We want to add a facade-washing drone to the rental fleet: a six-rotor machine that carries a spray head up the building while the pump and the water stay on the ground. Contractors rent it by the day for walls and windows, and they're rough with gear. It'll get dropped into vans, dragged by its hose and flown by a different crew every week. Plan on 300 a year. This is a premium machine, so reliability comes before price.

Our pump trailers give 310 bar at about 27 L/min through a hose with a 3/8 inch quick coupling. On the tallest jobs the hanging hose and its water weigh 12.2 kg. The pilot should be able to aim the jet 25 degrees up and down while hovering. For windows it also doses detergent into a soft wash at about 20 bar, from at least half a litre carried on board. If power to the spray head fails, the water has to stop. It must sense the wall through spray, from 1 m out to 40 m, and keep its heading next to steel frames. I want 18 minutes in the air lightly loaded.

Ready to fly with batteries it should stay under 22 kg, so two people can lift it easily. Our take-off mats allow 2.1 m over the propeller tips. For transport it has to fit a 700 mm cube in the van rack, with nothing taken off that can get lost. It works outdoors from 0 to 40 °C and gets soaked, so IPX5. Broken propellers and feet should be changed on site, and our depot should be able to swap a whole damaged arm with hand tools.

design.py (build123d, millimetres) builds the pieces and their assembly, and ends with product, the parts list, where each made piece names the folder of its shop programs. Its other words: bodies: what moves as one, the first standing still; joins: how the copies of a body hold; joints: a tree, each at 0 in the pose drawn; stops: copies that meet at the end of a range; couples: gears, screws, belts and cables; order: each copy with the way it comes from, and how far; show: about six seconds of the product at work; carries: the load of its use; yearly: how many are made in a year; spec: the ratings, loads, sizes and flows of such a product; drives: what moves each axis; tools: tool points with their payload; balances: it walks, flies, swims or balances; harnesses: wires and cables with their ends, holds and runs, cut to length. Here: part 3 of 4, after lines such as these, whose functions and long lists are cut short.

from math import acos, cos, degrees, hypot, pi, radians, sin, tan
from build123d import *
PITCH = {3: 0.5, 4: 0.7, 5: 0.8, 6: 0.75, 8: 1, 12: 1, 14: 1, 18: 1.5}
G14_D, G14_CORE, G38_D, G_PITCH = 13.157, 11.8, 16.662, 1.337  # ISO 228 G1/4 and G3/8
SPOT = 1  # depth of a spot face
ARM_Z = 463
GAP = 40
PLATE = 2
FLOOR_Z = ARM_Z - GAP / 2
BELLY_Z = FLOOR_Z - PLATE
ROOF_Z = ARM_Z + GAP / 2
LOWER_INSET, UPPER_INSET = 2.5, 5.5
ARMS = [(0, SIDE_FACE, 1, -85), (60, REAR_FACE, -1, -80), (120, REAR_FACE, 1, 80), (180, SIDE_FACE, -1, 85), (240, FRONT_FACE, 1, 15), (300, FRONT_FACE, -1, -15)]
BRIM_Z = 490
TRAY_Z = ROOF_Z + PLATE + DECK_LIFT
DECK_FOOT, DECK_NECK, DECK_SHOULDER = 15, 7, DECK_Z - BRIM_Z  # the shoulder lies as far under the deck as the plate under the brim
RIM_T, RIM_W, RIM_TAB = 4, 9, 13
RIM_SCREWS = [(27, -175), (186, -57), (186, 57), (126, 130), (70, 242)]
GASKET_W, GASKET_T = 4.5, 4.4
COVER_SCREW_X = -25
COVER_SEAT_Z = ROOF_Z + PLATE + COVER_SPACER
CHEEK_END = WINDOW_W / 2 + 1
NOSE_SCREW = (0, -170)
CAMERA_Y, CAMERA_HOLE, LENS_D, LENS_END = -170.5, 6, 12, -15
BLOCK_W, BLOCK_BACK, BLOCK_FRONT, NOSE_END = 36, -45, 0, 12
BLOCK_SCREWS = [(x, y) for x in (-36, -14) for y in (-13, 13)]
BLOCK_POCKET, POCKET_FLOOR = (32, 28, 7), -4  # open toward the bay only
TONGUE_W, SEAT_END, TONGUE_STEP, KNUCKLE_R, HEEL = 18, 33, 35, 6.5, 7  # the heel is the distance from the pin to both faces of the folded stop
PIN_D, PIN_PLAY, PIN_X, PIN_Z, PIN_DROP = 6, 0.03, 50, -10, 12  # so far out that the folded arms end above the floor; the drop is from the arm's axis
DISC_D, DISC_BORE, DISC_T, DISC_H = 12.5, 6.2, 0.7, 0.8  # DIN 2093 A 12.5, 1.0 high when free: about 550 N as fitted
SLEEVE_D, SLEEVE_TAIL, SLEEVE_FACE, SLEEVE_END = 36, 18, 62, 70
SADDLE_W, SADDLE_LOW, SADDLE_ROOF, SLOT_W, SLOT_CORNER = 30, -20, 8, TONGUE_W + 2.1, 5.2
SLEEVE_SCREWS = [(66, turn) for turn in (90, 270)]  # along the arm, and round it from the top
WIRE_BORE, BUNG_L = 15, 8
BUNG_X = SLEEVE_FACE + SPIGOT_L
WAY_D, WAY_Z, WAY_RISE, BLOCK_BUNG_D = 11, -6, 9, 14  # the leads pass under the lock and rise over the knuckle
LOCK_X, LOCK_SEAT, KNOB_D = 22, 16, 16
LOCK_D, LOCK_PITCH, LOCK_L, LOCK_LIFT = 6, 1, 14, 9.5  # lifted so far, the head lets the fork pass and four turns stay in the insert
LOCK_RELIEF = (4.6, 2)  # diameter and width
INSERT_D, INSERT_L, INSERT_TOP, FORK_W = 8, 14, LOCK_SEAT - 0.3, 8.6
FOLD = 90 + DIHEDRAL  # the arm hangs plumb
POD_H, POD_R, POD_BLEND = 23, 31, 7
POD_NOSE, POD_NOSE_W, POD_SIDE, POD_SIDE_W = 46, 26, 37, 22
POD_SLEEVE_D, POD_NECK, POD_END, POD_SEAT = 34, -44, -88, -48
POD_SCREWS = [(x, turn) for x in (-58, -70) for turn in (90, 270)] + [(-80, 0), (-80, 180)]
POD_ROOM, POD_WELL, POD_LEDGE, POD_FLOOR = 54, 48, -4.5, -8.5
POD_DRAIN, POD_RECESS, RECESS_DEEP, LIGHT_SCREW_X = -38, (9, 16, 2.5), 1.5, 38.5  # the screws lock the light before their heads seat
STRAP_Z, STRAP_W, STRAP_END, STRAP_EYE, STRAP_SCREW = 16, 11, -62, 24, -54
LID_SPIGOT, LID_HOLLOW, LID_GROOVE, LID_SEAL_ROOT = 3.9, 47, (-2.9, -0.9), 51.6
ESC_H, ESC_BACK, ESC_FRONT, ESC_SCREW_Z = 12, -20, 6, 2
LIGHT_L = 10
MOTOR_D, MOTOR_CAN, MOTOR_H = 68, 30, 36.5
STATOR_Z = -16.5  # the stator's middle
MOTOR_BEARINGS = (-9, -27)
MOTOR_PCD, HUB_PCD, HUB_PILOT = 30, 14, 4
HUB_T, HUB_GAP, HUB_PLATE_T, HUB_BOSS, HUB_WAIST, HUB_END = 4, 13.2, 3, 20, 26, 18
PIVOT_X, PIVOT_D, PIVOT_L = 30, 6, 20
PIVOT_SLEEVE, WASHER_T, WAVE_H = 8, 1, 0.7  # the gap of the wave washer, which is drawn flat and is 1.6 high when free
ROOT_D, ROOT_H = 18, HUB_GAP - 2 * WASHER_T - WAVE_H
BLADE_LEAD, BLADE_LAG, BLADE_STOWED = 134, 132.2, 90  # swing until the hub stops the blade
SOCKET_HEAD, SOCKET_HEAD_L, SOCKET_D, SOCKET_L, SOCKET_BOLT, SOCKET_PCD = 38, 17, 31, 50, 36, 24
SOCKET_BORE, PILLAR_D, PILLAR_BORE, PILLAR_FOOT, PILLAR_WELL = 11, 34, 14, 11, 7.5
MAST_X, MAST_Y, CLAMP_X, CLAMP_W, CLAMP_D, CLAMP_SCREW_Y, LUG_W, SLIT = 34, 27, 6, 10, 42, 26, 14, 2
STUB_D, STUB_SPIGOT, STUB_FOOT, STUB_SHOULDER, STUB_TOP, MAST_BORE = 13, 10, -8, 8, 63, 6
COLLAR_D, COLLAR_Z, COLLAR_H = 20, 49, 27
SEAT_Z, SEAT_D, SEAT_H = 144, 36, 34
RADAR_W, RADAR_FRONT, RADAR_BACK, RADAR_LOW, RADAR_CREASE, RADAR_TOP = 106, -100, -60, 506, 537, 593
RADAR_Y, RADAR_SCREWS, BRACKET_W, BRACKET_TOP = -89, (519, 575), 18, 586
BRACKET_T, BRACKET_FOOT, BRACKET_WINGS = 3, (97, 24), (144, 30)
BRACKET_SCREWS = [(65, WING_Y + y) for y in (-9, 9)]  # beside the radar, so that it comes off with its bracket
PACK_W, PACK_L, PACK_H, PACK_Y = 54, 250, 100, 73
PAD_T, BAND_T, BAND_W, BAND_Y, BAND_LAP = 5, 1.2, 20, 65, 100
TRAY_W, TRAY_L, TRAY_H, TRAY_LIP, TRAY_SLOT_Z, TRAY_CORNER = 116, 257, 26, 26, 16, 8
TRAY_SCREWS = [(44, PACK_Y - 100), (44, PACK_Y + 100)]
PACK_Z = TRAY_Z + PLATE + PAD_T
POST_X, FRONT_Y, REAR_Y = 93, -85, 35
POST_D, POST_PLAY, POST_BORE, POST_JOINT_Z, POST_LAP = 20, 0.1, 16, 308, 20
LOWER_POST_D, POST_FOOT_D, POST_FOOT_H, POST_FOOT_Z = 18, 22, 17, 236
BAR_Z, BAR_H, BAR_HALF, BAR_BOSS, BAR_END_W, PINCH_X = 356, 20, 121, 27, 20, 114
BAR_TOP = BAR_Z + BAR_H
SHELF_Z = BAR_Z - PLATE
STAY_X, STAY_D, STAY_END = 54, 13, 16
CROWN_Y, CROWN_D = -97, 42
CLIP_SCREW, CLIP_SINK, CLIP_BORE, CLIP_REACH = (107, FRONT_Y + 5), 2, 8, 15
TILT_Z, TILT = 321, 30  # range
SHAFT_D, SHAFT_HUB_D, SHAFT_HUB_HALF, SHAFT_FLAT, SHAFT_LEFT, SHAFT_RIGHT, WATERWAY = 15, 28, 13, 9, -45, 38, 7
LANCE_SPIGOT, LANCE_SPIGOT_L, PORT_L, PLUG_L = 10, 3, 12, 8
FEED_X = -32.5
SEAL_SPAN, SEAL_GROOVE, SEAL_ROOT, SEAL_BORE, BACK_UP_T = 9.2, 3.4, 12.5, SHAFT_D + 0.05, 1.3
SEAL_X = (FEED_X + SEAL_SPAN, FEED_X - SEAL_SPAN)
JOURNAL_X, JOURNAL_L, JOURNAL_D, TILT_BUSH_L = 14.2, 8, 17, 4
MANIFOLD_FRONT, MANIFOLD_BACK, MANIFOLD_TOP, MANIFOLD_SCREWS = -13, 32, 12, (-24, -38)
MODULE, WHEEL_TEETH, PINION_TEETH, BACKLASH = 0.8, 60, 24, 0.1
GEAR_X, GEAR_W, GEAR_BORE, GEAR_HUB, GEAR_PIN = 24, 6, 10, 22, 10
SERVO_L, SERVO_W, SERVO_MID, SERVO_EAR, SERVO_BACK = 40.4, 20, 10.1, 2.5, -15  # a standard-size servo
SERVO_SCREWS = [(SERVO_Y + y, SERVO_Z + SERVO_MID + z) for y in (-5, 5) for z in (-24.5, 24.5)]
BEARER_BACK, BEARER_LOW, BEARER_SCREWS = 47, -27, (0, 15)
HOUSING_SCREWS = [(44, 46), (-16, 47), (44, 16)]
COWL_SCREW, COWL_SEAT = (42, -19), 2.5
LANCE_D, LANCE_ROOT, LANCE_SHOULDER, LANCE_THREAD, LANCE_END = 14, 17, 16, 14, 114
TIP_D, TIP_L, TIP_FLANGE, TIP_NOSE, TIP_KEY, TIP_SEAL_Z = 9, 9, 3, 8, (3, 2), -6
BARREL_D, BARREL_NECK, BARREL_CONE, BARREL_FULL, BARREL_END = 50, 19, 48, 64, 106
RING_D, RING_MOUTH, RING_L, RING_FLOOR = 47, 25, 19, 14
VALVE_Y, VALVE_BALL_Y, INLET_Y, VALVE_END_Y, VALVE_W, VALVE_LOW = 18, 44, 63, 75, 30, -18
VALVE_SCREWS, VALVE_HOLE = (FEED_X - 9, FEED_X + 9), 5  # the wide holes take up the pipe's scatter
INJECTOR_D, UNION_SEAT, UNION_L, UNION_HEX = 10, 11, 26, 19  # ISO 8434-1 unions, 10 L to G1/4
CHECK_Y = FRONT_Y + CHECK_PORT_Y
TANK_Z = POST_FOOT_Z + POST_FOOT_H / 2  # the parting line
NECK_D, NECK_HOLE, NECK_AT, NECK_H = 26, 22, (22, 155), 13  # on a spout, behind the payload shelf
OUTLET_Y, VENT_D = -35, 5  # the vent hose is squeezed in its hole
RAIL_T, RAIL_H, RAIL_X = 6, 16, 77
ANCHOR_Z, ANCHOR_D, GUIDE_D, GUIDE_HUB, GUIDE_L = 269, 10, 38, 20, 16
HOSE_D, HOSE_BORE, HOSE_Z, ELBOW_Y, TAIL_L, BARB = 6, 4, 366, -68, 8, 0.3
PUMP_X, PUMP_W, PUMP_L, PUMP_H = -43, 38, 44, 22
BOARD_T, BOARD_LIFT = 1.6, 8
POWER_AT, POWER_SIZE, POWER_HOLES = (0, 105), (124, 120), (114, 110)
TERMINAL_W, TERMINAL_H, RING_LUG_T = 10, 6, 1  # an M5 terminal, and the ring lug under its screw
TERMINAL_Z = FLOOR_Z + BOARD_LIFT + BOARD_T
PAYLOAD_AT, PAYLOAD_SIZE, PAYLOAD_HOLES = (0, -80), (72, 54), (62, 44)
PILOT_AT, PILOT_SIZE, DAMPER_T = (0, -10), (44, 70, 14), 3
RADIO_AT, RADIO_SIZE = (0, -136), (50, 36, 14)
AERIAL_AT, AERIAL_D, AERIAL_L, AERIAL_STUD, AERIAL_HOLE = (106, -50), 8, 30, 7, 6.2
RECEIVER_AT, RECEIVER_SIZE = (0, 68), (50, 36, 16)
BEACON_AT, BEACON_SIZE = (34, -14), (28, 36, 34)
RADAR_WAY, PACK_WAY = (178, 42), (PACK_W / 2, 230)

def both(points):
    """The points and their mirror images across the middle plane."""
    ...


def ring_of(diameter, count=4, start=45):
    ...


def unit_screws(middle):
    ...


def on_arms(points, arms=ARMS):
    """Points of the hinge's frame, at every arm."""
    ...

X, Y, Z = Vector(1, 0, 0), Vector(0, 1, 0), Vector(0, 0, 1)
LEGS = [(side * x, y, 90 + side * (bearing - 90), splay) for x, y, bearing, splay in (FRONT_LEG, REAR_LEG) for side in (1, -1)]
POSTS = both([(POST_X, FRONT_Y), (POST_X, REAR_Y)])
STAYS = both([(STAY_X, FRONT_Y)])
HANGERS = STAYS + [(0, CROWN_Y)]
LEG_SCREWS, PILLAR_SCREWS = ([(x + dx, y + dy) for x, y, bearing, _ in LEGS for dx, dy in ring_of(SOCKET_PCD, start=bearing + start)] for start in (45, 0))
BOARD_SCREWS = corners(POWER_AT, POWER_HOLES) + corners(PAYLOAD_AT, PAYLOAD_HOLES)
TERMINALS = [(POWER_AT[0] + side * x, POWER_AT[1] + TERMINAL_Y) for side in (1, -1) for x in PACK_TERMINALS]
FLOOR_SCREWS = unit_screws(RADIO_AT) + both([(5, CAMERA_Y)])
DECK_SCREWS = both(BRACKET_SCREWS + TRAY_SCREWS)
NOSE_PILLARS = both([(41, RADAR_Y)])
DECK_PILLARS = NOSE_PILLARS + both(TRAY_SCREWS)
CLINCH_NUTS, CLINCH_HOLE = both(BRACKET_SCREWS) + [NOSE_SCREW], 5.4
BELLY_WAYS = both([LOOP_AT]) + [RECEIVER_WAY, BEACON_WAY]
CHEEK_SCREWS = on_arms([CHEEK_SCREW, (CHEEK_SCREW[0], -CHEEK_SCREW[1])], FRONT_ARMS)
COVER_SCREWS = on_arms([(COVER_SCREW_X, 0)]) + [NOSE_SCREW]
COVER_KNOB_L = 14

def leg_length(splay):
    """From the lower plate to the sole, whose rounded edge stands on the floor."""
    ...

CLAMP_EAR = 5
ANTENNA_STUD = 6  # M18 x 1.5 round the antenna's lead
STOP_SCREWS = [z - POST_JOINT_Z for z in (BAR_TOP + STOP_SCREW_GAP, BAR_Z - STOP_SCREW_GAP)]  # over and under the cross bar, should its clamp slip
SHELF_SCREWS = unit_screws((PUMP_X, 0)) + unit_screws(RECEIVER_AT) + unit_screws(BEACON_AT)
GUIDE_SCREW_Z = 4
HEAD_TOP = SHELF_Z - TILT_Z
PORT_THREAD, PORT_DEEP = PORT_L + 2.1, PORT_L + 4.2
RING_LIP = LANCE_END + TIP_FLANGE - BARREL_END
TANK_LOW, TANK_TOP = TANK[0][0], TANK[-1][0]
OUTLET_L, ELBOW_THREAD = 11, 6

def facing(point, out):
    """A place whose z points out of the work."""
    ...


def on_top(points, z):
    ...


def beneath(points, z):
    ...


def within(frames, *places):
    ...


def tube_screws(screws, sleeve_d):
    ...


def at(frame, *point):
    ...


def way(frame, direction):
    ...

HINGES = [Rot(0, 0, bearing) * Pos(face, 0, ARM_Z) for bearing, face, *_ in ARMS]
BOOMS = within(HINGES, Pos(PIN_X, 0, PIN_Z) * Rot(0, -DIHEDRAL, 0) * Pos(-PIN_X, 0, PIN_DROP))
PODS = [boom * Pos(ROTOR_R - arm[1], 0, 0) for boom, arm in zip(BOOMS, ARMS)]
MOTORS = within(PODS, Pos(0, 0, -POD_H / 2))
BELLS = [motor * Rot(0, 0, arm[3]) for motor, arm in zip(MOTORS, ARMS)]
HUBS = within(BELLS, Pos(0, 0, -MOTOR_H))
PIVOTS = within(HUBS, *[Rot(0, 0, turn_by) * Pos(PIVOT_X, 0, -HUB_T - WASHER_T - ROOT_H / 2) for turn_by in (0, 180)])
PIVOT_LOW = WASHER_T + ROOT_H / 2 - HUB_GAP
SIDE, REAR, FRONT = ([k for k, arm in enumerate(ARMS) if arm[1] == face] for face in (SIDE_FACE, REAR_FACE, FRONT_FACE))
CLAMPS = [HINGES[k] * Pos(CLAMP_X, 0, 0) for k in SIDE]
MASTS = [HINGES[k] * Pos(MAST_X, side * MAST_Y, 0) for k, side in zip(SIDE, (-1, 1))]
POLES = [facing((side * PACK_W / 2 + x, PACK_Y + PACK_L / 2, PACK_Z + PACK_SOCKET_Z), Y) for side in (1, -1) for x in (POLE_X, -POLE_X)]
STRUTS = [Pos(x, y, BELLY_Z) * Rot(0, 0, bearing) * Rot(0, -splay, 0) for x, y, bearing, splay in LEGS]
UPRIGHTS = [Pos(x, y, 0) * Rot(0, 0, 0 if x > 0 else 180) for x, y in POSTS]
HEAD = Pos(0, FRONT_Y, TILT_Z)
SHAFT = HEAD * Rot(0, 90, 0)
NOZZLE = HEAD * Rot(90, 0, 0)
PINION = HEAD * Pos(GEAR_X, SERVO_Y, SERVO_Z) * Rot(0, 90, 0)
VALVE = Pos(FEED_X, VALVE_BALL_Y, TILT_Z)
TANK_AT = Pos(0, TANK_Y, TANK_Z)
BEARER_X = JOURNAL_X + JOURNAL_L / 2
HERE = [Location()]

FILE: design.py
PLACES = {
    "Lower plate": [Pos(0, 0, BELLY_Z)],
    "Upper plate": [Pos(0, 0, ROOF_Z)],
    "Cover": HERE,
    "Cover gasket": [Pos(0, 0, ROOF_Z + PLATE)],
    "Skirt seal": [Pos(0, 0, BELLY_Z)],
    "Notch seal": within([HINGES[k] for k in SIDE + REAR], Location(Plane((BLOCK_FRONT - GASKET_T, 0, -GAP / 2), Y, X))),
    "Cheek seal": within([HINGES[k] for k in FRONT], *[Location(Plane((-UPPER_INSET, y, -GAP / 2), X, -Y)) for y in (CHEEK_END + GASKET_T, -CHEEK_END)]),
    "Camera seal": [facing((0, CAMERA_Y + LENS_END, ARM_Z), -Y)],
    "Clinch nut": beneath(CLINCH_NUTS, ROOF_Z),
    "Cover spacer": on_top(COVER_SCREWS, ROOF_Z + PLATE),
    "Cover seal": on_top(COVER_SCREWS, BRIM_Z - 0.1),
    "Cover washer": on_top([COVER_SCREWS[k] for k in REAR + FRONT] + [NOSE_SCREW], COVER_SEAT_Z),
    "Cover screw": on_top([COVER_SCREWS[k] for k in REAR + FRONT] + [NOSE_SCREW], COVER_SEAT_Z + 1),
    "Cover knob": on_top([COVER_SCREWS[k] for k in SIDE], COVER_SEAT_Z),
    "Belly rim": [Pos(0, 0, BELLY_Z - RIM_T)],
    "Rim screw": beneath(both(RIM_SCREWS), BELLY_Z - RIM_T),
    "Rim nut": on_top(both(RIM_SCREWS), FLOOR_Z),
    "Window cheek": within([HINGES[k] for k in FRONT], Location(), Rot(180, 0, 0)),
    "Cheek screw": beneath(CHEEK_SCREWS, BELLY_Z) + on_top(CHEEK_SCREWS, ROOF_Z + PLATE),
    "Frame standoff": on_top(POSTS, FLOOR_Z),
    "Deck pillar": on_top(DECK_PILLARS, FLOOR_Z),
    "Lower frame screw": beneath(on_arms(BLOCK_SCREWS) + DECK_PILLARS, BELLY_Z),
    "Upper frame screw": on_top(on_arms(BLOCK_SCREWS) + POSTS + NOSE_PILLARS + PILLAR_SCREWS, ROOF_Z + PLATE),
    "Hanger screw": on_top(HANGERS, FLOOR_Z),
    "Leg pillar": [Pos(x, y, FLOOR_Z) * Rot(0, 0, bearing) for x, y, bearing, _ in LEGS],
    "Socket screw": on_top(LEG_SCREWS, FLOOR_Z + PILLAR_FOOT),
    "Hinge block": HINGES,
    "Block bung": within(HINGES, facing((POCKET_FLOOR + BUNG_L, 0, WAY_Z), -X)),
    "Hinge bush": within(HINGES, *[facing((PIN_X, side * TONGUE_W / 2, PIN_Z), side * Y) for side in (1, -1)]),
    "Hinge pin": within(BOOMS, facing((PIN_X, -TONGUE_W / 2 - 1, -PIN_DROP), Y)),
    "Hinge spring": within(BOOMS, *[facing((PIN_X, SADDLE_W / 2 + y, -PIN_DROP), Y) for y in (0, DISC_T)]),
    "Hinge washer": within(BOOMS, facing((PIN_X, SADDLE_W / 2 + DISC_T + DISC_H, -PIN_DROP), Y)),
    "Hinge nut": within(BOOMS, facing((PIN_X, SADDLE_W / 2 + DISC_T + DISC_H + 1, -PIN_DROP), Y)),
    "Lock insert": within(BOOMS, Pos(LOCK_X, 0, INSERT_TOP - INSERT_L)),
    "Lock screw": within([BOOMS[k] for k in SIDE + FRONT], Pos(LOCK_X, 0, LOCK_SEAT)),
    "Lock knob": within([BOOMS[k] for k in REAR], Pos(LOCK_X, 0, LOCK_SEAT)),
    "Tube collar": within(BOOMS, Pos(SLEEVE_FACE, 0, 0) * Rot(0, 90, 0)),
    "Root sleeve": BOOMS,
    "Side arm tube": [BOOMS[k] for k in SIDE],
    "Rear arm tube": [BOOMS[k] for k in REAR],
    "Front arm tube": [BOOMS[k] for k in FRONT],
    "Arm bung": [place for boom, pod in zip(BOOMS, PODS) for place in (boom * facing((BUNG_X, 0, 0), X), pod * facing((POD_SEAT, 0, 0), -X))],
    "Sleeve screw": within(BOOMS, *tube_screws(SLEEVE_SCREWS, SLEEVE_D)),
    "Motor pod": PODS,
    "Pod screw": within(PODS, *tube_screws(POD_SCREWS, POD_SLEEVE_D), Pos(STRAP_SCREW, 0, STRAP_Z + PLATE)),
    "Pod lid": within(PODS, Pos(0, 0, POD_H / 2)),
    "Lid O-ring": within(PODS, Pos(0, 0, (POD_H + sum(LID_GROOVE)) / 2)),
    "Pod strap": within(PODS, Pos(0, 0, STRAP_Z)),
    "Lid screw": within(PODS, Pos(0, 0, STRAP_Z + PLATE)),
    "Speed controller": within(PODS, Pos(0, 0, POD_LEDGE)),
    "Controller screw": within(PODS, *[facing((0, side * POD_SIDE, ESC_SCREW_Z), side * Y) for side in (1, -1)]),
    "Arm light": within(PODS, facing((POD_NOSE, 0, 0), X)),
    "Light screw": within(PODS, *[facing((LIGHT_SCREW_X, side * (POD_NOSE_W / 2 - SPOT), 0), side * Y) for side in (1, -1)]),
    "Motor base": MOTORS,
    "Motor stator": within(MOTORS, Pos(0, 0, STATOR_Z)),
    "Motor bearing": within(MOTORS, *[Pos(0, 0, z) for z in MOTOR_BEARINGS]),
    "Motor bell": BELLS,
    "Motor screw": within(PODS, *on_top(ring_of(MOTOR_PCD), POD_FLOOR)),
    "Propeller hub": HUBS,
    "Hub plate": within(HUBS, Pos(0, 0, -HUB_T - HUB_GAP - HUB_PLATE_T)),
    "Hub screw": within(HUBS, *beneath(ring_of(HUB_PCD), -HUB_T - HUB_GAP - HUB_PLATE_T)),
    "Blade CCW": [pivot for n, pivot in enumerate(PIVOTS) if ARMS[n // 2][2] > 0],
    "Blade CW": [pivot for n, pivot in enumerate(PIVOTS) if ARMS[n // 2][2] < 0],
    "Blade sleeve": within(PIVOTS, Pos(0, 0, PIVOT_LOW)),
    "Blade washer": within(PIVOTS, Pos(0, 0, ROOT_H / 2), Pos(0, 0, PIVOT_LOW + WAVE_H)),
    "Blade wave washer": within(PIVOTS, Pos(0, 0, PIVOT_LOW)),
    "Blade bolt": within(PIVOTS, Pos(0, 0, PIVOT_LOW + HUB_GAP + HUB_T)),
    "Blade nut": within(PIVOTS, facing((0, 0, PIVOT_LOW - HUB_PLATE_T), -Z)),
    "Leg socket": STRUTS[:2],
    "Rear leg socket": STRUTS[2:],
    "Leg tube": STRUTS[:2],
    "Rear leg tube": STRUTS[2:],
    "Foot": [strut * Pos(0, 0, -leg_length(leg[3])) for strut, leg in zip(STRUTS, LEGS)],
    "Leg bolt": within(STRUTS, facing((SOCKET_D / 2 - SPOT, 0, -SOCKET_BOLT), X)),
    "Leg nut": within(STRUTS, facing((SPOT - SOCKET_D / 2, 0, -SOCKET_BOLT), -X)),
    "Right mast clamp": CLAMPS[:1],
    "Left mast clamp": CLAMPS[1:],
    "Mast clamp screw": [clamp * Pos(0, side * CLAMP_SCREW_Y, CLAMP_EAR) for clamp, side in zip(CLAMPS, (1, -1))],
    "Mast stub": MASTS,
    "Mast bung": within(MASTS, Pos(0, 0, STUB_FOOT)),
    "Mast collar": within(MASTS, Pos(0, 0, COLLAR_Z)),
    "Mast tube": MASTS,
    "Antenna seat": within(MASTS, Pos(0, 0, SEAT_Z)),
    "Antenna": within(MASTS, Pos(0, 0, SEAT_Z + SEAT_H)),
    "Radar": HERE,
    "Radar bracket": [Pos(0, RADAR_Y, TRAY_Z)],
    "Radar screw": [facing((side * (RADAR_W / 2 + BRACKET_T), RADAR_Y, z), side * X) for z in RADAR_SCREWS for side in (1, -1)],
    "Deck standoff": on_top(DECK_SCREWS, ROOF_Z + PLATE),
    "Deck seal": on_top(DECK_SCREWS, ROOF_Z + PLATE + DECK_SHOULDER),
    "Deck screw": on_top(both(BRACKET_SCREWS), TRAY_Z + BRACKET_T) + on_top(both(TRAY_SCREWS), TRAY_Z + PLATE),
    "Battery tray": [Pos(0, PACK_Y, TRAY_Z)],
    "Battery pad": [Pos(0, PACK_Y, TRAY_Z + PLATE)],
    "End pad": [Location(Plane((0, PACK_Y + side * (TRAY_L / 2 - PLATE), TRAY_Z + TRAY_LIP), x_dir=side * X, z_dir=-side * Y)) for side in (1, -1)],
    "Battery": on_top(both([(PACK_W / 2, PACK_Y)]), PACK_Z),
    "Battery plug": POLES[1::2],
    "Battery minus plug": POLES[::2],
    "Battery strap": [Pos(0, PACK_Y + y, PACK_Z) for y in (-BAND_Y, BAND_Y)],
    "Power board": on_top([POWER_AT], FLOOR_Z + BOARD_LIFT),
    "Pack terminal": on_top(TERMINALS, TERMINAL_Z),
    "Terminal screw": on_top(TERMINALS, TERMINAL_Z + TERMINAL_H + RING_LUG_T),
    "Payload board": on_top([PAYLOAD_AT], FLOOR_Z + BOARD_LIFT),
    "Board standoff": on_top(BOARD_SCREWS, FLOOR_Z),
    "Board screw": beneath(BOARD_SCREWS, BELLY_Z) + on_top(BOARD_SCREWS, FLOOR_Z + BOARD_LIFT + BOARD_T),
    "Damper pad": on_top([PILOT_AT], FLOOR_Z),
    "Flight controller": on_top([PILOT_AT], FLOOR_Z + DAMPER_T),
    "Radio": on_top([RADIO_AT], FLOOR_Z),
    "Aerial": beneath(both([AERIAL_AT]), BELLY_Z),
    "Aerial nut": on_top(both([AERIAL_AT]), FLOOR_Z),

    "Camera": [Pos(0, CAMERA_Y, FLOOR_Z)],
    "Avionics screw": beneath(FLOOR_SCREWS, BELLY_Z),
    "Belly grommet": on_top(BELLY_WAYS, FLOOR_Z),
    "Radar grommet": on_top([RADAR_WAY], BRIM_Z),
    "Battery grommet": on_top(both([PACK_WAY]), BRIM_Z),
    "Upper post": on_top(POSTS, POST_JOINT_Z),
    "Stop screw": [facing((x, y - (POST_D - POST_PLAY) / 2, POST_JOINT_Z + z), -Y) for z in STOP_SCREWS for x, y in POSTS],
    "Lower post": within(UPRIGHTS, Pos(0, 0, POST_FOOT_Z)),
    "Post bolt": within(UPRIGHTS, facing((POST_D / 2 - SPOT, 0, POST_JOINT_Z + POST_LAP / 2), X)),
    "Post nut": within(UPRIGHTS, facing((SPOT - POST_D / 2, 0, POST_JOINT_Z + POST_LAP / 2), -X)),
    "Inner stay": on_top(STAYS, BAR_TOP),
    "Centre stay": [Pos(0, CROWN_Y, BAR_TOP)],
    "Front cross bar": [Pos(0, FRONT_Y, BAR_Z)],
    "Rear cross bar": [Pos(0, REAR_Y, BAR_Z)],
    "Pinch screw": [facing((x, y - BAR_END_W / 2, BAR_Z + BAR_H / 2), -Y) for x, y in both([(PINCH_X, FRONT_Y), (PINCH_X, REAR_Y)])],
    "Stay screw": beneath(HANGERS, SHELF_Z),
    "Bar screw": on_top([(x, FRONT_Y) for x in (*MANIFOLD_SCREWS, BEARER_X)] + [(x, REAR_Y) for x in VALVE_SCREWS], BAR_TOP),
    "Payload shelf": [Pos(0, 0, SHELF_Z)],
    "Shelf screw": beneath(both([(STAY_X, REAR_Y)]), SHELF_Z) + [Pos(BEARER_X, FRONT_Y + BEARER_SCREWS[1], BAR_Z)],
    "Unit screw": beneath(SHELF_SCREWS, SHELF_Z),
    "Satellite receiver": on_top([RECEIVER_AT], BAR_Z),
    "Remote ID beacon": on_top([BEACON_AT], BAR_Z),
    "Cable clip": on_top(both([CLIP_SCREW]), BAR_Z),
    "Clip screw": on_top(both([CLIP_SCREW]), BAR_TOP - CLIP_SINK),
    "Clip nut": beneath(both([CLIP_SCREW]), SHELF_Z),
    "Swivel manifold": [HEAD],
    "Servo bearer": [HEAD],
    "Tilt bush": [HEAD * facing((side * JOURNAL_X, 0, 0), -side * X) for side in (-1, 1)],
    "Tilt shaft": [SHAFT],
    "Swivel O-ring": [SHAFT * Pos(0, 0, z - side * BACK_UP_T / 2) for z, side in zip(SEAL_X, (1, -1))],
    "Back-up ring": [SHAFT * facing((0, 0, z + side * SEAL_GROOVE / 2), -side * Z) for z, side in zip(SEAL_X, (1, -1))],
    "Shaft plug": [SHAFT * facing((0, 0, SHAFT_LEFT), -Z)],
    "Tilt gear": [SHAFT * Pos(0, 0, GEAR_X)],
    "Gear pin": [SHAFT * facing((0, 10, GEAR_X + GEAR_PIN), -Y)],
    "Tilt servo": [HEAD],
    "Servo output": [PINION],
    "Servo pinion": [PINION],
    "Pinion screw": [PINION * Pos(0, 0, GEAR_W)],
    "Servo screw": [HEAD * facing((JOURNAL_X - SERVO_EAR, y, z), -X) for y, z in SERVO_SCREWS],
    "Spray housing": [HEAD],
    "Housing screw": within([HEAD], *on_top(HOUSING_SCREWS, HEAD_TOP + PLATE)),
    "Spray cowl": [HEAD],
    "Cowl screw": [HEAD * facing((x, -COWL_SEAT, z), -Y) for x, z in both([COWL_SCREW])],
    "Lance": [NOZZLE],
    "Nozzle barrel": [NOZZLE],
    "Nozzle ring": [NOZZLE * Pos(0, 0, BARREL_END)],
    "Spray tip": [NOZZLE * Pos(0, 0, LANCE_END)],
    "Tip O-ring": [NOZZLE * Pos(0, 0, LANCE_END + TIP_SEAL_Z)],
    "Tip guard": [NOZZLE * Pos(0, 0, BARREL_END + RING_FLOOR)],
    "Injector pipe": [HEAD * facing((FEED_X, MANIFOLD_BACK + UNION_SEAT, 0), Y)],
    "Pipe union": [Location(Plane((FEED_X, y, TILT_Z), Z, out)) for y, out in ((FRONT_Y + MANIFOLD_BACK, Y), (VALVE_Y, -Y))],
    "Water valve": [VALVE],
    "Valve ball": [VALVE],
    "Inlet coupling": [Pos(FEED_X, INLET_Y, TILT_Z + VALVE_LOW)],
    "Check valve": [Pos(FEED_X, CHECK_Y, TILT_Z + MANIFOLD_TOP)],
    "Dosing pump": [Pos(PUMP_X, 0, BAR_Z)],
    "Bulkhead elbow": on_top(both([(STAY_X, ELBOW_Y)]), BAR_Z),
    "Suction hose": HERE,
    "Vent hose": HERE,
    "Pump hose": HERE,
    "Dosing hose": HERE,
    "Hose clamp": [Location(Plane((FEED_X, y, HOSE_Z), x_dir=Z, z_dir=-Y)) for y in (-PUMP_L / 2 - 0.3, CHECK_Y + 11.3)],
    "Elbow nut": [Location(Plane((x, y, SHELF_Z), x_dir=Y, z_dir=-Z)) for x, y in both([(STAY_X, ELBOW_Y)])],
    "Tank": [TANK_AT],
    "Filler neck": [TANK_AT * Pos(*NECK_AT, TANK_TOP)],
    "Tank cap": [TANK_AT * Pos(*NECK_AT, TANK_TOP + NECK_H)],
    "Tank outlet": [TANK_AT * Pos(0, OUTLET_Y, TANK_LOW)],
    "Tank rail": [Location(Plane((x, 0, TANK_Z), x_dir=Y, z_dir=X)) for x in (RAIL_X, -RAIL_X - RAIL_T)],
    "Rail screw": within(UPRIGHTS, facing((POST_FOOT_D / 2 - SPOT, 0, TANK_Z), X)),
    "Hose anchor": [Pos(0, REAR_Y, ANCHOR_Z)],
    "Hose guide": [Pos(side * RAIL_X, REAR_Y, ANCHOR_Z) * Rot(0, -side * 90, 0) for side in (1, -1)],
    "Guide set screw": [facing((x, REAR_Y + ANCHOR_D / 2 + 5, ANCHOR_Z), Y) for x, in both([(RAIL_X - GUIDE_SCREW_Z,)])],
}


def placed(name, piece):
    return [piece.moved(place) for place in PLACES[name]]


# ---------------------------------------------------------------- What each piece is

AL, SHEET, STAINLESS = "aluminium 6061-T6", "aluminium 5052-H32", "stainless steel 316"
BLACK, BLUE, CARBON, BLADE_GREY, BRIGHT, DARK = "black anodised", "#1c8fe0 plastic", "#22252b plastic", "#3c414b plastic", "stainless steel", "blackened stainless steel"
MOTOR = "brushless outrunner motor 6218, 180 KV, 12S, 3 kW peak, sealed bearings"
SERVO = "waterproof digital servo with steel gears and magnetic encoder, 7.4 V, 270 deg, 3.2 N m"
BALL_VALVE = "ball valve DN7, 350 bar, with gear motor actuator 12 V 10 W, 8 N m, with limit switches, shuts without current"


def thread(male, d, start, end, pitch=None):
    return {"male": male, "d": d, "pitch": pitch or PITCH.get(d, G_PITCH), "from": list(start), "to": list(end)}


def made(folder, material, finish, **more):
    return {"folder": folder, "material": material, "finish": finish, **more}


def bought(name, material, finish, grams, threads=()):
    return {"bought": name, "material": material, "finish": finish, "grams": grams, "threads": list(threads)}


def standard(name, finish=BRIGHT):
    return {"bought": name, "material": STAINLESS, "finish": finish}


def standoff(d, length, stud, grams):
    deep = min(2 * d, length / 2)
    threads = [thread(bool(stud), d, (0, 0, 0), (0, 0, -stud or deep)), thread(False, d, (0, 0, length), (0, 0, length - deep))]
    return bought(f"aluminium hexagon standoff M{d} x {length}, {f'stud {stud}' if stud else 'tapped at both ends'}, thread lock", AL, "red anodised", grams, threads)


def grommet(hole, bore_d):
    return dict(bought(f"rubber grommet with a slit skin, for a {hole} mm hole, {hole} x {bore_d}, 2 mm panel", "rubber EPDM", "black rubber", hole / 10), flexible=True)


def o_ring(size, compound):
    return {"bought": f"ORING {size}", "material": f"rubber {compound}", "finish": "black rubber"}


def clear_hose(length):
    return dict(bought(f"clear silicone hose 6 x 4, {length} long", "silicone", "clear", length / 50), flexible=True, tube=HOSE_D)


LOCK_THREAD = [thread(True, LOCK_D, (0, 0, -LOCK_RELIEF[1]), (0, 0, -LOCK_L), LOCK_PITCH)]
UNIT_THREADS = [thread(False, 3, (x, y, 0), (x, y, 6)) for x, y in unit_screws((0, 0))]
VALVE_THREADS = [
    thread(False, G14_D, (0, VALVE_Y - VALVE_BALL_Y, 0), (0, VALVE_Y - VALVE_BALL_Y + PORT_THREAD, 0)),
    thread(False, G38_D, (0, INLET_Y - VALVE_BALL_Y, VALVE_LOW), (0, INLET_Y - VALVE_BALL_Y, VALVE_LOW + 12)),
    *[thread(False, 4, (x - FEED_X, REAR_Y - VALVE_BALL_Y, HEAD_TOP), (x - FEED_X, REAR_Y - VALVE_BALL_Y, HEAD_TOP - 10)) for x in VALVE_SCREWS],
]

PIECES = {
    "Lower plate": made("lower_plate", AL, BLACK),
    "Upper plate": made("upper_plate", AL, BLACK),
    "Cover": made("cover", "ASA", BLUE),
    "Cover gasket": made("cover_gasket", "foam", "black rubber"),
    "Skirt seal": bought("self-adhesive closed-cell foam strip 2.5 x 2, 1500 long", "foam", "black rubber", 1.1),
    "Notch seal": made("notch_seal", "foam", "black rubber"),
    "Cheek seal": made("cheek_seal", "foam", "black rubber"),
    "Camera seal": made("camera_seal", "foam", "black rubber"),
    "Clinch nut": standard("CLINCH M4"),
    "Cover spacer": bought("aluminium spacer sleeve 4.3 x 6 x 6", AL, BLACK, 0.2),
    "Cover seal": bought("rubber sealing washer 6 x 11 x 1.2", "rubber EPDM", "black rubber", 0.1),
    "Cover washer": bought("large washer ISO 7093 M4, 4.3 x 12 x 1", STAINLESS, DARK, 0.8),
    "Cover screw": standard("ISO7380 M4x16, nylon locking patch", DARK),
    "Cover knob": made("cover_knob", STAINLESS, BRIGHT, threads=[thread(True, 4, (0, 0, -1.5), (0, 0, -COVER_KNOB_L))]),
    "Belly rim": made("belly_rim", "ASA", BLUE),
    "Rim screw": standard("ISO7380 M3x12", DARK),
    "Rim nut": standard("ISO10511 M3"),
    "Window cheek": made("window_cheek", "aluminium 6063-T6", BLACK),
    "Cheek screw": standard("ISO7380 M3x6, thread lock"),
    "Frame standoff": standoff(4, GAP, 8, 4.4),
    "Deck pillar": standoff(4, GAP, 0, 4.1),
    "Leg pillar": made("leg_pillar", AL, BLACK),
    "Socket screw": standard("ISO4762 M4x20, thread lock"),
    "Lower frame screw": standard("ISO7380 M4x8, thread lock"),
    "Upper frame screw": standard("ISO7380 M4x8, thread lock"),
    "Hanger screw": standard("ISO7380 M4x8, thread lock"),
    "Hinge block": made("hinge_block", AL, BLACK, threads=[thread(False, 4, (COVER_SCREW_X, 0, GAP / 2), (COVER_SCREW_X, 0, BLOCK_POCKET[1] / 2))]),
    "Block bung": bought("slit rubber cable grommet 9 x 8, for a 14 mm bore", "rubber EPDM", "black rubber", 0.9),
    "Hinge pin": made("hinge_pin", STAINLESS, BRIGHT),
    "Hinge spring": bought("disc spring DIN 2093 A, 12.5 x 6.2 x 0.7, 660 N", "stainless spring steel 301", DARK, 0.5),
    "Hinge washer": standard("ISO7089 M5", DARK),
    "Hinge nut": standard("ISO7040 M5", DARK),
    "Hinge bush": bought("flanged polymer plain bearing 6 x 8 x 8, flange 12, 80 MPa", "PA6-GF30", "dark grey plastic", 0.35),
    "Lock insert": bought("self-locking threaded insert M6 with nylon locking strip, outside M8 x 1 with thread lock, 14 long", "stainless steel 303", BRIGHT, 2.4, [thread(True, INSERT_D, (0, 0, INSERT_L), (0, 0, 0)), thread(False, LOCK_D, (0, 0, INSERT_L), (0, 0, 0), LOCK_PITCH)]),
    "Lock screw": made("lock_screw", STAINLESS, DARK, threads=LOCK_THREAD),
    "Lock knob": made("lock_knob", STAINLESS, DARK, threads=LOCK_THREAD),
    "Root sleeve": made("root_sleeve", AL, BLACK),
    "Tube collar": made("tube_collar", AL, BLACK),
    "Side arm tube": bought("roll-wrapped carbon fibre tube 25 x 21 x 299", "carbon fibre", CARBON, 68),
    "Rear arm tube": bought("roll-wrapped carbon fibre tube 25 x 21 x 239", "carbon fibre", CARBON, 54),
    "Front arm tube": bought("roll-wrapped carbon fibre tube 25 x 21 x 336", "carbon fibre", CARBON, 76),
    "Arm bung": bought("slit rubber cable grommet 9 x 8, for a 21 mm bore", "rubber EPDM", "black rubber", 2.6),
    "Sleeve screw": standard("ISO7380 M3x10, thread lock"),
    "Motor pod": made("motor_pod", AL, BLACK),
    "Pod screw": standard("ISO7380 M3x6, thread lock", DARK),
    "Pod lid": made("pod_lid", AL, BLACK),
    "Lid O-ring": o_ring("51x1.5", "EPDM"),
    "Pod strap": made("pod_strap", AL, BLACK),
    "Lid screw": standard("ISO7380 M4x8, thread lock", DARK),
    "Speed controller": bought("potted brushless speed controller 12S, 40 A, 80 A peak, sensorless, with light output", "aluminium and epoxy", "dark grey paint", 42, [thread(False, 3, (0, s * POD_ROOM / 2, ESC_SCREW_Z - POD_LEDGE), (0, s * (POD_ROOM / 2 - 8), ESC_SCREW_Z - POD_LEDGE)) for s in (1, -1)]),
    "Controller screw": standard("ISO7380 M3x16, thread lock"),
    "Arm light": bought("anti-collision LED strobe M8 x 1, 12 V 1 W, IP67", "PC", "clear", 2, [thread(True, 8, (0, 0, 0), (0, 0, -LIGHT_L))]),
    "Light screw": standard("ISO7380 M3x8, nylon locking patch"),
    "Motor base": bought(MOTOR, "aluminium 7075", BLACK, 47, [thread(False, 4, (x, y, 0), (x, y, -6)) for x, y in ring_of(MOTOR_PCD)]),
    "Motor stator": bought(MOTOR, "copper on silicon steel", "copper", 246),
    "Motor bearing": bought(MOTOR, "stainless steel 420", BRIGHT, 7),
    "Motor bell": bought(MOTOR, "aluminium and steel", BLACK, 129, [thread(False, 3, (x, y, -MOTOR_H), (x, y, 6 - MOTOR_H)) for x, y in ring_of(HUB_PCD)]),
    "Motor screw": standard("ISO7380 M4x8, thread lock"),
    "Propeller hub": made("propeller_hub", AL, BLACK),
    "Hub plate": made("hub_plate", AL, BLACK),
    "Hub screw": standard("ISO4762 M3x25, thread lock", DARK),
    "Blade CCW": made("blade_ccw", "PBT-GF30", BLADE_GREY),
    "Blade CW": made("blade_cw", "PBT-GF30", BLADE_GREY),
    "Blade sleeve": made("blade_sleeve", STAINLESS, BRIGHT),
    "Blade washer": bought("polymer thrust washer 8.2 x 18 x 1", "acetal (POM)", "black plastic", 0.3),
    "Blade wave washer": {"bought": "DIN137 M8", "material": "stainless spring steel 301", "finish": DARK},
    "Blade bolt": bought("precision shoulder screw 6 x 20, short thread M5 x 6, A4-80", STAINLESS, DARK, 7.6, [thread(True, 5, (0, 0, -PIVOT_L), (0, 0, -PIVOT_L - 6))]),
    "Blade nut": bought("all-metal flanged lock nut M5, 7 across flats, 4.5 high", STAINLESS, DARK, 1.2, [thread(False, 5, (0, 0, 0), (0, 0, 4.5))]),
    "Leg socket": made("leg_socket", AL, BLACK),
    "Rear leg socket": made("rear_leg_socket", AL, BLACK),
    "Leg tube": bought("roll-wrapped carbon fibre tube 24 x 21 x 430", "carbon fibre", CARBON, 71),
    "Rear leg tube": bought("roll-wrapped carbon fibre tube 24 x 21 x 449", "carbon fibre", CARBON, 74),
    "Foot": made("foot", "rubber EPDM", "black rubber"),
    "Leg bolt": standard("ISO7380 M4x35", DARK),
    "Leg nut": standard("ISO10511 M4", DARK),
    "Right mast clamp": made("right_mast_clamp", AL, BLACK),
    "Left mast clamp": made("left_mast_clamp", AL, BLACK),
    "Mast clamp screw": standard("ISO4762 M3x10, thread lock", DARK),
    "Mast stub": made("mast_stub", "aluminium 7075-T6", BLACK, threads=[thread(True, 12, (0, 0, STUB_TOP), (0, 0, COLLAR_Z + 2))]),
    "Mast collar": made("mast_collar", AL, BLACK, threads=[thread(False, 12, (0, 0, 0), (0, 0, STUB_TOP - COLLAR_Z))]),
    "Mast bung": bought("slit rubber cable grommet 2.8 x 8, for a 6 mm bore", "rubber EPDM", "black rubber", 0.2),
    "Mast tube": bought("roll-wrapped carbon fibre tube 12 x 10 x 97", "carbon fibre", CARBON, 5.5),
    "Antenna seat": made("antenna_seat", AL, BLACK, threads=[thread(False, 18, (0, 0, SEAT_H), (0, 0, SEAT_H - 9))]),
    "Antenna": bought("helical multi-band GNSS antenna with M18 stud and coaxial lead, IP67", "ASA", "black plastic", 25, [thread(True, 18, (0, 0, 0), (0, 0, -ANTENNA_STUD))]),
    "Radar": bought("obstacle radar 77 GHz, 0.5 to 50 m, 12 V 3 W, CAN, IP67", "PBT-GF30", "#33373d plastic", 260, [thread(False, 5, (s * RADAR_W / 2, RADAR_Y, z), (s * (RADAR_W / 2 - 8), RADAR_Y, z)) for z in RADAR_SCREWS for s in (1, -1)]),
    "Radar bracket": made("radar_bracket", SHEET, BLACK),
    "Radar screw": standard("ISO4762 M5x10, thread lock", DARK),
    "Deck standoff": made("deck_standoff", AL, BLACK, threads=[thread(True, 4, (0, 0, -1.5), (0, 0, -8))]),
    "Deck screw": standard("ISO7380 M4x8, thread lock"),
    "Deck seal": made("deck_seal", "foam", "black rubber"),
    "End pad": bought("self-adhesive closed-cell foam tape 19 x 2, 96 long", "foam", "black rubber", 0.4),
    "Battery tray": made("battery_tray", SHEET, BLACK),
    "Battery pad": made("battery_pad", "foam", "black rubber"),
    "Battery": bought("hard-case lithium polymer battery pack 12S 44.4 V 12 Ah 30C, with protection, thermistor, fuse and two AS150 sockets, female for plus and male for minus", "lithium polymer cells", "#24262a plastic", 2940),
    "Battery plug": bought("anti-spark single-pole plug AS150, male, 7 mm, 150 A, 200 A peak", "PA6 and gold-plated brass", "black plastic", 11),
    "Battery minus plug": bought("single-pole plug AS150, female, 7 mm, 150 A, 200 A peak", "PA6 and gold-plated brass", "black plastic", 11),
    "Battery strap": dict(bought("hook-and-loop battery strap 20 x 700", "fabric", "black fabric", 13), flexible=True),
    "Power board": made("power_board", "FR4", "green plastic"),
    "Pack terminal": bought("tinned reflow screw terminal REDCUBE WP-THRBU 74655095, M5", "brass", BRIGHT, 4, [thread(False, 5, (0, 0, TERMINAL_H), (0, 0, 0))]),
    "Terminal screw": standard("ISO7380 M5x6, thread lock"),
    "Payload board": made("payload_board", "FR4", "green plastic"),
    "Board standoff": standoff(3, BOARD_LIFT, 0, 0.4),
    "Board screw": standard("ISO7380 M3x5, thread lock"),
    "Damper pad": made("damper_pad", "foam", "black rubber"),
    "Flight controller": bought("flight controller with three IMUs, barometer and compass, two supply inputs and ports limited to 1 A each, coated, 5 V 3 W", "PC", "orange plastic", 45),
    "Radio": bought("control and video radio air unit 2.4 GHz with two U.FL sockets, coated, 5 V 4 W", "PC", "dark grey plastic", 40, UNIT_THREADS),
    "Aerial": bought("quarter-wave stub aerial 2.4 GHz with M6 x 0.75 stud and coaxial lead, IP67", "TPU", "black plastic", 5, [thread(True, 6, (0, 0, 0), (0, 0, -AERIAL_STUD))]),
    "Aerial nut": standard("ISO4035 M6x0.75, thread lock"),
    "Camera": bought("sealed pilot camera 1080p, 5 V 1 W", "PC", "black plastic", 14, [thread(False, 3, (x, 0, 0), (x, 0, 6)) for x in (5, -5)]),
    "Avionics screw": standard("ISO7380 M3x6, nylon locking patch"),
    "Belly grommet": grommet(12, 8),
    "Radar grommet": grommet(22, 16),
    "Battery grommet": grommet(25, 19),
    "Upper post": made("upper_post", AL, BLACK),
    "Stop screw": standard("ISO7380 M3x4, thread lock"),
    "Lower post": made("lower_post", AL, BLACK),
    "Post bolt": standard("ISO7380 M4x25", DARK),
    "Post nut": standard("ISO10511 M4", DARK),
    "Inner stay": made("inner_stay", AL, BLACK),
    "Centre stay": made("centre_stay", AL, BLACK),
    "Front cross bar": made("front_cross_bar", AL, BLACK),
    "Rear cross bar": made("rear_cross_bar", AL, BLACK),
    "Pinch screw": standard("ISO7380 M4x20, thread lock"),
    "Stay screw": standard("ISO4762 M4x30, thread lock"),
    "Bar screw": standard("ISO4762 M4x30, thread lock"),
    "Payload shelf": made("payload_shelf", AL, BLACK),
    "Shelf screw": standard("ISO7380 M4x8, thread lock"),
    "Unit screw": standard("ISO7380 M3x6, nylon locking patch"),
    "Satellite receiver": bought("twin-antenna RTK GNSS receiver, 5 V 1 W, CAN, IP67", "aluminium", BLACK, 45, UNIT_THREADS),
    "Remote ID beacon": bought("remote identification beacon, 5 V 0.5 W, IP67", "ASA", "black plastic", 25, UNIT_THREADS),
    "Cable clip": bought("nylon P-clip for an 8 mm bundle, M3", "PA6", "black plastic", 0.6),
    "Clip screw": standard("ISO4762 M3x25"),
    "Clip nut": standard("ISO10511 M3"),
    "Swivel manifold": made("swivel_manifold", STAINLESS, BRIGHT),
    "Servo bearer": made("servo_bearer", AL, BLACK),
    "Tilt bush": bought("flanged polymer plain bearing 15 x 17 x 5, flange 23, for use under water", "PPS-GF40", "dark grey plastic", 0.7),
    "Tilt shaft": made("tilt_shaft", STAINLESS, BRIGHT),
    "Swivel O-ring": o_ring("12x1.5, 90 Shore A", "FKM"),
    "Back-up ring": dict(bought("scarf-cut back-up ring 12.5 x 15 x 1.3", "PTFE", "white plastic", 0.15), flexible=True),
    "Shaft plug": bought("headless screw plug DIN 906 M8 x 1, stainless, with thread sealant", STAINLESS, BRIGHT, 2.5, [thread(True, 8, (0, 0, 0), (0, 0, -PLUG_L))]),
    "Tilt gear": made("tilt_gear", "aluminium 7075-T6", BLACK),
    "Gear pin": bought("slotted spring pin ISO 8752 3 x 20, heavy duty, stainless", "stainless spring steel 301", BRIGHT, 0.7),
    "Tilt servo": bought(SERVO, "aluminium", BLACK, 68),
    "Servo output": bought(SERVO, STAINLESS, BRIGHT, 2, [thread(False, 3, (0, 0, 3.5), (0, 0, -2))]),
    "Servo pinion": bought("servo pinion, module 0.8, 24 teeth, hardened, for a 25-tooth spline", "stainless steel 420", BRIGHT, 12),
    "Pinion screw": standard("ISO7380 M3x6, thread lock"),
    "Servo screw": standard("ISO4762 M3x10, thread lock"),
    "Spray housing": made("spray_housing", "PA12", "black plastic"),
    "Housing screw": standard("TAPPING 2.9x9.5"),
    "Spray cowl": made("spray_cowl", "PA12", "black plastic"),
    "Cowl screw": standard("TAPPING 2.9x9.5", DARK),
    "Lance": made("lance", STAINLESS, BRIGHT, threads=[thread(True, LANCE_D, (0, 0, LANCE_END), (0, 0, LANCE_END - LANCE_THREAD))]),
    "Nozzle barrel": made("nozzle_barrel", "acetal (POM)", "black plastic"),
    "Nozzle ring": made("nozzle_ring", AL, "aluminium", threads=[thread(False, LANCE_D, (0, 0, -3), (0, 0, RING_LIP - 1.5))]),
    "Spray tip": bought("keyed flat-fan spray tip for a cap nut, 25 degrees, 1.55 mm, 350 bar", "stainless steel 420", DARK, 6),
    "Tip O-ring": o_ring("6x1.5, 90 Shore A", "FKM"),
    "Tip guard": bought("rubber washer 8.4 x 24.8 x 3", "rubber EPDM", "black rubber", 1.5),
    "Injector pipe": made("injector_pipe", STAINLESS, BRIGHT),
    "Pipe union": bought("cutting-ring stud union ISO 8434-1, 10 L, G1/4 with captive seal, 500 bar", STAINLESS, BRIGHT, 47, [thread(True, G14_D, (0, 0, 0), (0, 0, -PORT_L))]),
    "Water valve": bought(BALL_VALVE, STAINLESS, "dark grey paint", 520, VALVE_THREADS),
    "Valve ball": bought(BALL_VALVE, STAINLESS, BRIGHT, 28),
    "Inlet coupling": bought("swivelling quick-coupling plug 3/8 inch, R3/8, 350 bar, with thread sealant", STAINLESS, BRIGHT, 40, [thread(True, G38_D, (0, 0, 0), (0, 0, 10))]),
    "Check valve": bought("injection check valve M6 x 0.75 with swivelling 4 mm hose tail, 350 bar reverse, with thread sealant", STAINLESS, BRIGHT, 22, [thread(True, 6, (0, 0, 0), (0, 0, -ELBOW_THREAD))]),
    "Dosing pump": bought("piston dosing pump 12 V 8 W, 50 mL/min at 25 bar, with relief valve, suppressed, IP65", "PP", "#16324f plastic", 120, UNIT_THREADS),
    "Bulkhead elbow": bought("bulkhead elbow M6 x 0.75 with two 4 mm hose tails", STAINLESS, BRIGHT, 10, [thread(True, 6, (0, 0, 0), (0, 0, -ELBOW_THREAD))]),
    "Suction hose": clear_hose(260),
    "Vent hose": clear_hose(90),
    "Pump hose": clear_hose(40),
    "Dosing hose": dict(bought("hard polyamide pressure hose 6 x 4, 44 bar, 23 long", "PA12", "clear", 0.4), flexible=True),
    "Hose clamp": bought("stepless ear clamp 7 mm", STAINLESS, BRIGHT, 0.6),
    "Elbow nut": standard("ISO4035 M6x0.75"),
    "Tank": made("tank", "HDPE", "#e4e4e2 plastic"),
    "Filler neck": bought("spin-weld tank fitting with a 26 mm screw neck", "HDPE", "white plastic", 5, [thread(True, NECK_D, (0, 0, NECK_H), (0, 0, 3), 3)]),
    "Tank cap": bought("screw cap for a 26 mm neck, with liner", "PP", "white plastic", 4, [thread(False, NECK_D, (0, 0, -10), (0, 0, 0), 3)]),
    "Tank outlet": bought("spin-weld tank fitting with 4 mm hose tail", "HDPE", "white plastic", 2),
    "Tank rail": made("tank_rail", AL, BLACK),
    "Rail screw": standard("ISO7380 M4x25, thread lock", DARK),
    "Hose anchor": made("hose_anchor", AL, BLACK),
    "Hose guide": made("hose_guide", AL, BLACK),
    "Guide set screw": standard("ISO4026 M4x5, thread lock"),
}

# ---------------------------------------------------------------- Bodies, joints and drives


def every(*names):
    return [f"{name}-{n + 1}" for name in names for n in range(len(PLACES[name]))]


def share(k, count, *names):
    """The copies that belong to the k-th of count like assemblies."""
    return [copy for name in names for n, copy in enumerate(every(name)) if n * count // len(PLACES[name]) == k]


def place_of(copy):
    name, _, number = copy.rpartition("-")
    return PLACES[name][int(number) - 1]


TUBES = dict(zip(SIDE + REAR + FRONT, every("Side arm tube", "Rear arm tube", "Front arm tube")))
LOCKS = dict(zip(SIDE + FRONT + REAR, every("Lock screw", "Lock knob")))
MAST_CLAMPS = dict(zip(SIDE, every("Right mast clamp", "Left mast clamp")))
BLADES = [share(k // 2, 3, "Blade CCW" if arm[2] > 0 else "Blade CW") for k, arm in enumerate(ARMS)]
ARM_PIECES = ("Root sleeve", "Tube collar", "Hinge pin", "Hinge spring", "Hinge washer", "Hinge nut", "Arm bung", "Sleeve screw", "Motor pod", "Pod screw", "Pod lid", "Lid O-ring", "Pod strap", "Lid screw", "Speed controller", "Controller screw", "Arm light", "Light screw", "Motor base", "Motor stator", "Motor bearing", "Motor screw")
MAST_PIECES = ("Mast clamp screw", "Mast stub", "Mast collar", "Mast tube", "Antenna seat", "Antenna")
ROTOR_PIECES = ("Motor bell", "Propeller hub", "Hub plate", "Hub screw", "Blade sleeve", "Blade washer", "Blade wave washer", "Blade bolt", "Blade nut")
UNLOCKED = round(LOCK_LIFT / LOCK_PITCH * 360)
ROTOR_RPM, ROTOR_THRUST, ROTOR_RATED, ROTOR_PEAK = 6400, 118, 1.9, 3.6  # full thrust asks 3.2 N m, hovering with the whole payload 1.5
GEAR_RATIO, SERVO_STALL = WHEEL_TEETH / PINION_TEETH, 3.2

bodies = {
    "frame": ["Lower plate-1"],
    "nozzle": every("Tilt shaft", "Swivel O-ring", "Back-up ring", "Shaft plug", "Tilt gear", "Gear pin", "Lance", "Nozzle barrel", "Nozzle ring", "Spray tip", "Tip O-ring", "Tip guard"),
    "servo output": every("Servo output", "Servo pinion", "Pinion screw"),
    "valve ball": ["Valve ball-1"],
}
joints = [
    {"name": "nozzle tilt", "type": "hinge", "on": "frame", "moves": "nozzle", "at": at(HEAD, 0, 0, 0), "axis": [1, 0, 0], "range": [-TILT, TILT]},
    {"name": "servo", "type": "hinge", "on": "frame", "moves": "servo output", "at": at(PINION, 0, 0, 0), "axis": [1, 0, 0]},
    {"name": "water valve", "type": "hinge", "on": "frame", "moves": "valve ball", "at": at(VALVE, 0, 0, 0), "axis": [1, 0, 0], "range": [0, 90]},
]
drives = [
    {"joint": "nozzle tilt", "by": ["Tilt servo-1", "Servo output-1"], "rated": round(SERVO_STALL * GEAR_RATIO / 3, 1), "peak": 0.9 * SERVO_STALL * GEAR_RATIO, "speed": 60},
    {"joint": "water valve", "by": ["Water valve-1", "Valve ball-1"], "rated": 5, "peak": 8, "speed": 45},
]
joins = [
    ["Cover gasket-1", "Upper plate-1", "glue"],
    ["Skirt seal-1", "Belly rim-1", "glue"],
    ["Camera seal-1", "Camera-1", "glue"],
    *[[seal, f"Hinge block-{k + 1}", "glue"] for seal, k in zip(every("Notch seal"), SIDE + REAR)],
    *[[seal, cheek, "glue"] for seal, cheek in zip(every("Cheek seal"), every("Window cheek"))],
    *[[cheek, f"Hinge block-{k + 1}", "glue"] for m, k in enumerate(FRONT) for cheek in share(m, 2, "Window cheek")],
    *[[nut, "Upper plate-1", "press"] for nut in every("Clinch nut")],
    *[[plug, f"Battery-{m + 1}", "press"] for m in (0, 1) for plug in share(m, 2, "Battery plug", "Battery minus plug")],
    *[[pad, "Battery tray-1", "glue"] for pad in every("Battery pad", "End pad")],
    *[[terminal, "Power board-1", "solder"] for terminal in every("Pack terminal")],
    ["Damper pad-1", "Lower plate-1", "glue"],
    ["Flight controller-1", "Damper pad-1", "glue"],
    ["Tilt bush-1", "Swivel manifold-1", "press"],
    ["Tilt bush-2", "Servo bearer-1", "press"],
    ["Gear pin-1", "Tilt gear-1", "press"],
    ["Gear pin-1", "Tilt shaft-1", "press"],
    ["Lance-1", "Tilt shaft-1", "weld"],
    ["Tip guard-1", "Nozzle ring-1", "glue"],
    *[[union, "Injector pipe-1", "crimp"] for union in every("Pipe union")],  # the cutting rings
    ["Filler neck-1", "Tank-1", "weld"],
    ["Tank outlet-1", "Tank-1", "weld"],
    ["Suction hose-1", "Tank outlet-1", "press"],
    ["Suction hose-1", "Bulkhead elbow-2", "press"],
    ["Vent hose-1", "Bulkhead elbow-1", "press"],
    ["Vent hose-1", "Tank-1", "press"],
    ["Pump hose-1", "Bulkhead elbow-2", "press"],
    ["Pump hose-1", "Dosing pump-1", "press"],
    ["Dosing hose-1", "Dosing pump-1", "press"],
    ["Dosing hose-1", "Check valve-1", "press"],
    *[[clamp, "Dosing hose-1", "crimp"] for clamp in every("Hose clamp")],
    *[[strap, "Battery tray-1", "tie"] for strap in every("Battery strap")],  # closed by hook and loop
    *[[foot, tube, "press"] for foot, tube in zip(every("Foot"), every("Leg tube", "Rear leg tube"))],
]
stops, stowed = [], []
for k, (hinge, hub) in enumerate(zip(HINGES, HUBS)):
    n = k + 1
    bodies[f"arm {n}"] = share(k, 6, *ARM_PIECES) + [TUBES[k]]
    bodies[f"lock {n}"] = [LOCKS[k]]
    bodies[f"rotor {n}"] = share(k, 6, *ROTOR_PIECES)
    stowed.append({f"lock {n}": UNLOCKED, f"rotor {n}": 90 - ARMS[k][3], f"blade {n}a": BLADE_STOWED, f"blade {n}b": -BLADE_STOWED})
    joints += [
        {"name": f"arm fold {n}", "type": "hinge", "on": "frame", "moves": f"arm {n}", "at": at(hinge, PIN_X, 0, PIN_Z), "axis": way(hinge, Y), "range": [0, FOLD], "after": stowed[k], "holds_by": [f"Hinge bush-{2 * n - 1}", f"Root sleeve-{n}"]},
        {"name": f"lock {n}", "type": "screw", "on": "frame", "moves": f"lock {n}", "at": at(BOOMS[k], LOCK_X, 0, SADDLE_ROOF), "axis": way(BOOMS[k], Z), "pitch": LOCK_PITCH, "range": [0, UNLOCKED]},
        {"name": f"rotor {n}", "type": "hinge", "on": f"arm {n}", "moves": f"rotor {n}", "at": at(MOTORS[k], 0, 0, STATOR_Z), "axis": way(hub, Z)},
    ]
    swing = [-BLADE_LAG, BLADE_LEAD] if ARMS[k][2] > 0 else [-BLADE_LEAD, BLADE_LAG]
    for letter, copy in zip("ab", BLADES[k]):
        stops += [{"joint": f"blade {n}{letter}", "at": end, "between": [copy, f"Propeller hub-{n}"]} for end in swing]
        bodies[f"blade {n}{letter}"] = [copy]
        washer = f"Blade washer-{4 * k + 2 * 'ab'.index(letter) + 1}"
        joints.append({"name": f"blade {n}{letter}", "type": "hinge", "on": f"rotor {n}", "moves": f"blade {n}{letter}", "at": at(place_of(copy), 0, 0, 0), "axis": way(hub, Z), "range": swing, "holds_by": [washer, copy]})
    drives.append({"joint": f"rotor {n}", "by": [f"Motor stator-{n}", f"Motor bell-{n}"], "rated": ROTOR_RATED, "peak": ROTOR_PEAK, "speed": ROTOR_RPM * 6})
    stops += [{"joint": f"arm fold {n}", "at": end, "between": [f"Root sleeve-{n}", f"Hinge block-{n}"]} for end in (0, FOLD)]
    joins += [[copy, f"Hinge block-{n}", "press"] for copy in share(k, 6, "Hinge bush", "Block bung")] + [[f"Tube collar-{n}", TUBES[k], "glue"]]
    joins += [[TUBES[k], f"Root sleeve-{n}", "glue"], [TUBES[k], f"Motor pod-{n}", "glue"], *[[bung, TUBES[k], "press"] for bung in share(k, 6, "Arm bung")]]
for m, k in enumerate(SIDE):
    stub, collar, tube, seat = share(m, 2, "Mast stub", "Mast collar", "Mast tube", "Antenna seat")
    joins += [[MAST_CLAMPS[k], f"Hinge block-{k + 1}", "clamp"], [stub, MAST_CLAMPS[k], "glue"], [tube, collar, "glue"], [tube, seat, "glue"], [f"Mast bung-{m + 1}", stub, "press"]]

# ---------------------------------------------------------------- Order of assembly


def put(copies, direction, travel=40):
    return [{"put": [copies] if isinstance(copies, str) else copies, "from": list(direction), "travel": travel}]


def fit(copies, travel=40, along=Z):
    """Each copy comes along its own axis; those that come the same way share a step."""
    ways = {}
    for copy in copies:
        ways.setdefault(tuple(way(place_of(copy), along)), []).append(copy)
    return [step for direction, alike in ways.items() for step in put(alike, direction, travel)]


def aside(name, first, steps):
    return [{"group": name, "steps": [{"put": [first]}] + steps}]


def threaded(*names):
    return [{"put": [copy], "in_place": "threaded"} for copy in every(*names)]


def arm_steps(k):
    def mine(*names, travel=30, along=Z):
        return [step for name in names for step in fit(share(k, 6, name), travel, along)]

    n, out, up = k + 1, Vector(way(BOOMS[k], X)), Vector(way(BOOMS[k], Z))
    groups = aside(f"tube {n}", TUBES[k], mine("Arm bung", travel=50, along=-Z)) + aside(f"lid {n}", f"Pod lid-{n}", mine("Lid O-ring", along=-Z))
    steps = mine("Tube collar", travel=50) + put(f"@tube {n}", out, 50) + put(f"Motor pod-{n}", out, 50) + mine("Sleeve screw")
    steps += put(share(k, 6, "Motor base", "Motor stator", "Motor bearing", "Motor bell"), -up) + mine("Motor screw", "Arm light", "Light screw", "Speed controller", "Controller screw")
    steps += put(f"@lid {n}", up) + mine("Pod strap", "Pod screw", "Lid screw")
    hinge = mine("Hinge pin", travel=45, along=-Z) + [step for spring in share(k, 6, "Hinge spring") for step in fit([spring], 12)]
    hinge += mine("Hinge washer", "Hinge nut", travel=12) + fit([LOCKS[k]])
    return groups + aside(f"arm {n}", f"Root sleeve-{n}", steps) + put(f"@arm {n}", out, 50) + hinge


def mast_steps(m):
    return [step for name in MAST_PIECES for step in fit(share(m, 2, name))] + put(share(m, 2, "Mast bung"), -Z, 15)


def propeller_steps(k):
    washers = share(k, 6, "Blade washer")
    stack = (share(k, 6, "Blade sleeve"), washers[::2], BLADES[k], washers[1::2], share(k, 6, "Blade wave washer"), share(k, 6, "Hub plate"))
    steps = fit(share(k, 6, "Blade bolt"), 30) + [step for copies in stack for step in fit(copies, 30, -Z)] + fit(share(k, 6, "Blade nut"), 15)
    return aside(f"propeller {k + 1}", f"Propeller hub-{k + 1}", steps) + put(f"@propeller {k + 1}", way(HUBS[k], -Z)) + fit(share(k, 6, "Hub screw"))


def in_turn(*names, travel=40):
    return [step for name in names for step in fit(every(name), travel)]


order = [{"put": ["Lower plate-1"]}]
order += in_turn("Belly grommet", "Aerial", "Aerial nut", "Hinge block", "Block bung", "Lock insert", "Deck pillar", "Lower frame screw") + put(every("Window cheek"), Z) + fit(every("Cheek screw")[:4])
order += aside("belly rim", "Belly rim-1", in_turn("Skirt seal")) + put("@belly rim", -Z) + in_turn("Rim screw", "Rim nut") + put(every("Upper post"), -Z) + in_turn("Frame standoff", "Board standoff") + fit(share(0, 2, "Board screw"))
order += put(every("Notch seal"), Z) + fit(list(MAST_CLAMPS.values()), 60, X) + in_turn("Hinge bush", travel=10) + [step for k in range(6) for step in arm_steps(k)]
order += aside("tilt shaft", "Tilt shaft-1", in_turn("Lance", "Shaft plug") + put("Tilt bush-1", -X) + put(every("Back-up ring"), -X) + put(every("Swivel O-ring"), -X))
order += aside("tilt drive", "Servo bearer-1", fit(["Tilt bush-2"]) + put(every("Tilt servo", "Servo output"), -X) + in_turn("Servo screw", "Servo pinion", "Pinion screw"))
order += aside("spray head", "Swivel manifold-1", put("Pipe union-1", Y) + put("Injector pipe-1", Y) + put("Pipe union-2", Y) + put(every("Water valve", "Valve ball"), Y) + put("Inlet coupling-1", -Z) + put("@tilt shaft", X) + put("@tilt drive", X, 60) + in_turn("Tilt gear", "Gear pin"))
order += aside("pump", "Dosing pump-1", put(every("Pump hose", "Dosing hose"), -Y, 12) + fit(["Hose clamp-1"]) + fit(["Hose clamp-2"]))
order += aside(
    "spray module",
    "Payload shelf-1",
    in_turn("Bulkhead elbow", "Elbow nut", "Satellite receiver", "Remote ID beacon")
    + fit(every("Unit screw")[2:])
    + in_turn("Front cross bar", "Inner stay", "Centre stay", "Stay screw")
    + put("@spray head", -Z)
    + fit(["Shelf screw-3"] + every("Bar screw")[:3])
    + in_turn("Check valve")
    + [{"put": ["@pump"], "path": [[0, 12, 0], [0, 0, 60]]}]
    + fit(every("Unit screw")[:2], 12)
    + in_turn("Rear cross bar")
    + fit(every("Shelf screw")[:2] + every("Bar screw")[3:])
    + put("Spray housing-1", -Z, 70)
    + put("Spray cowl-1", -Y, 120)
    + in_turn("Housing screw", "Cowl screw", "Clip screw")
    + put(every("Cable clip"), -Z)
    + in_turn("Clip nut"),
)
order += put("@spray module", -Z, 100) + in_turn("Hanger screw", "Pinch screw", "Stop screw") + in_turn("Nozzle barrel", travel=120)
order += aside("tip", "Spray tip-1", put("Tip O-ring-1", Y)) + put("@tip", -Y) + in_turn("Nozzle ring", "Tip guard")
order += in_turn("Leg pillar") + put(every("Leg socket", "Rear leg socket"), -Z) + in_turn("Socket screw", travel=60)
order += aside("power board", "Power board-1", in_turn("Pack terminal")) + put("@power board", Z)
order += in_turn("Payload board") + fit(share(1, 2, "Board screw")) + in_turn("Damper pad", "Flight controller", "Radio", "Camera", "Avionics screw", "Camera seal", "Terminal screw")
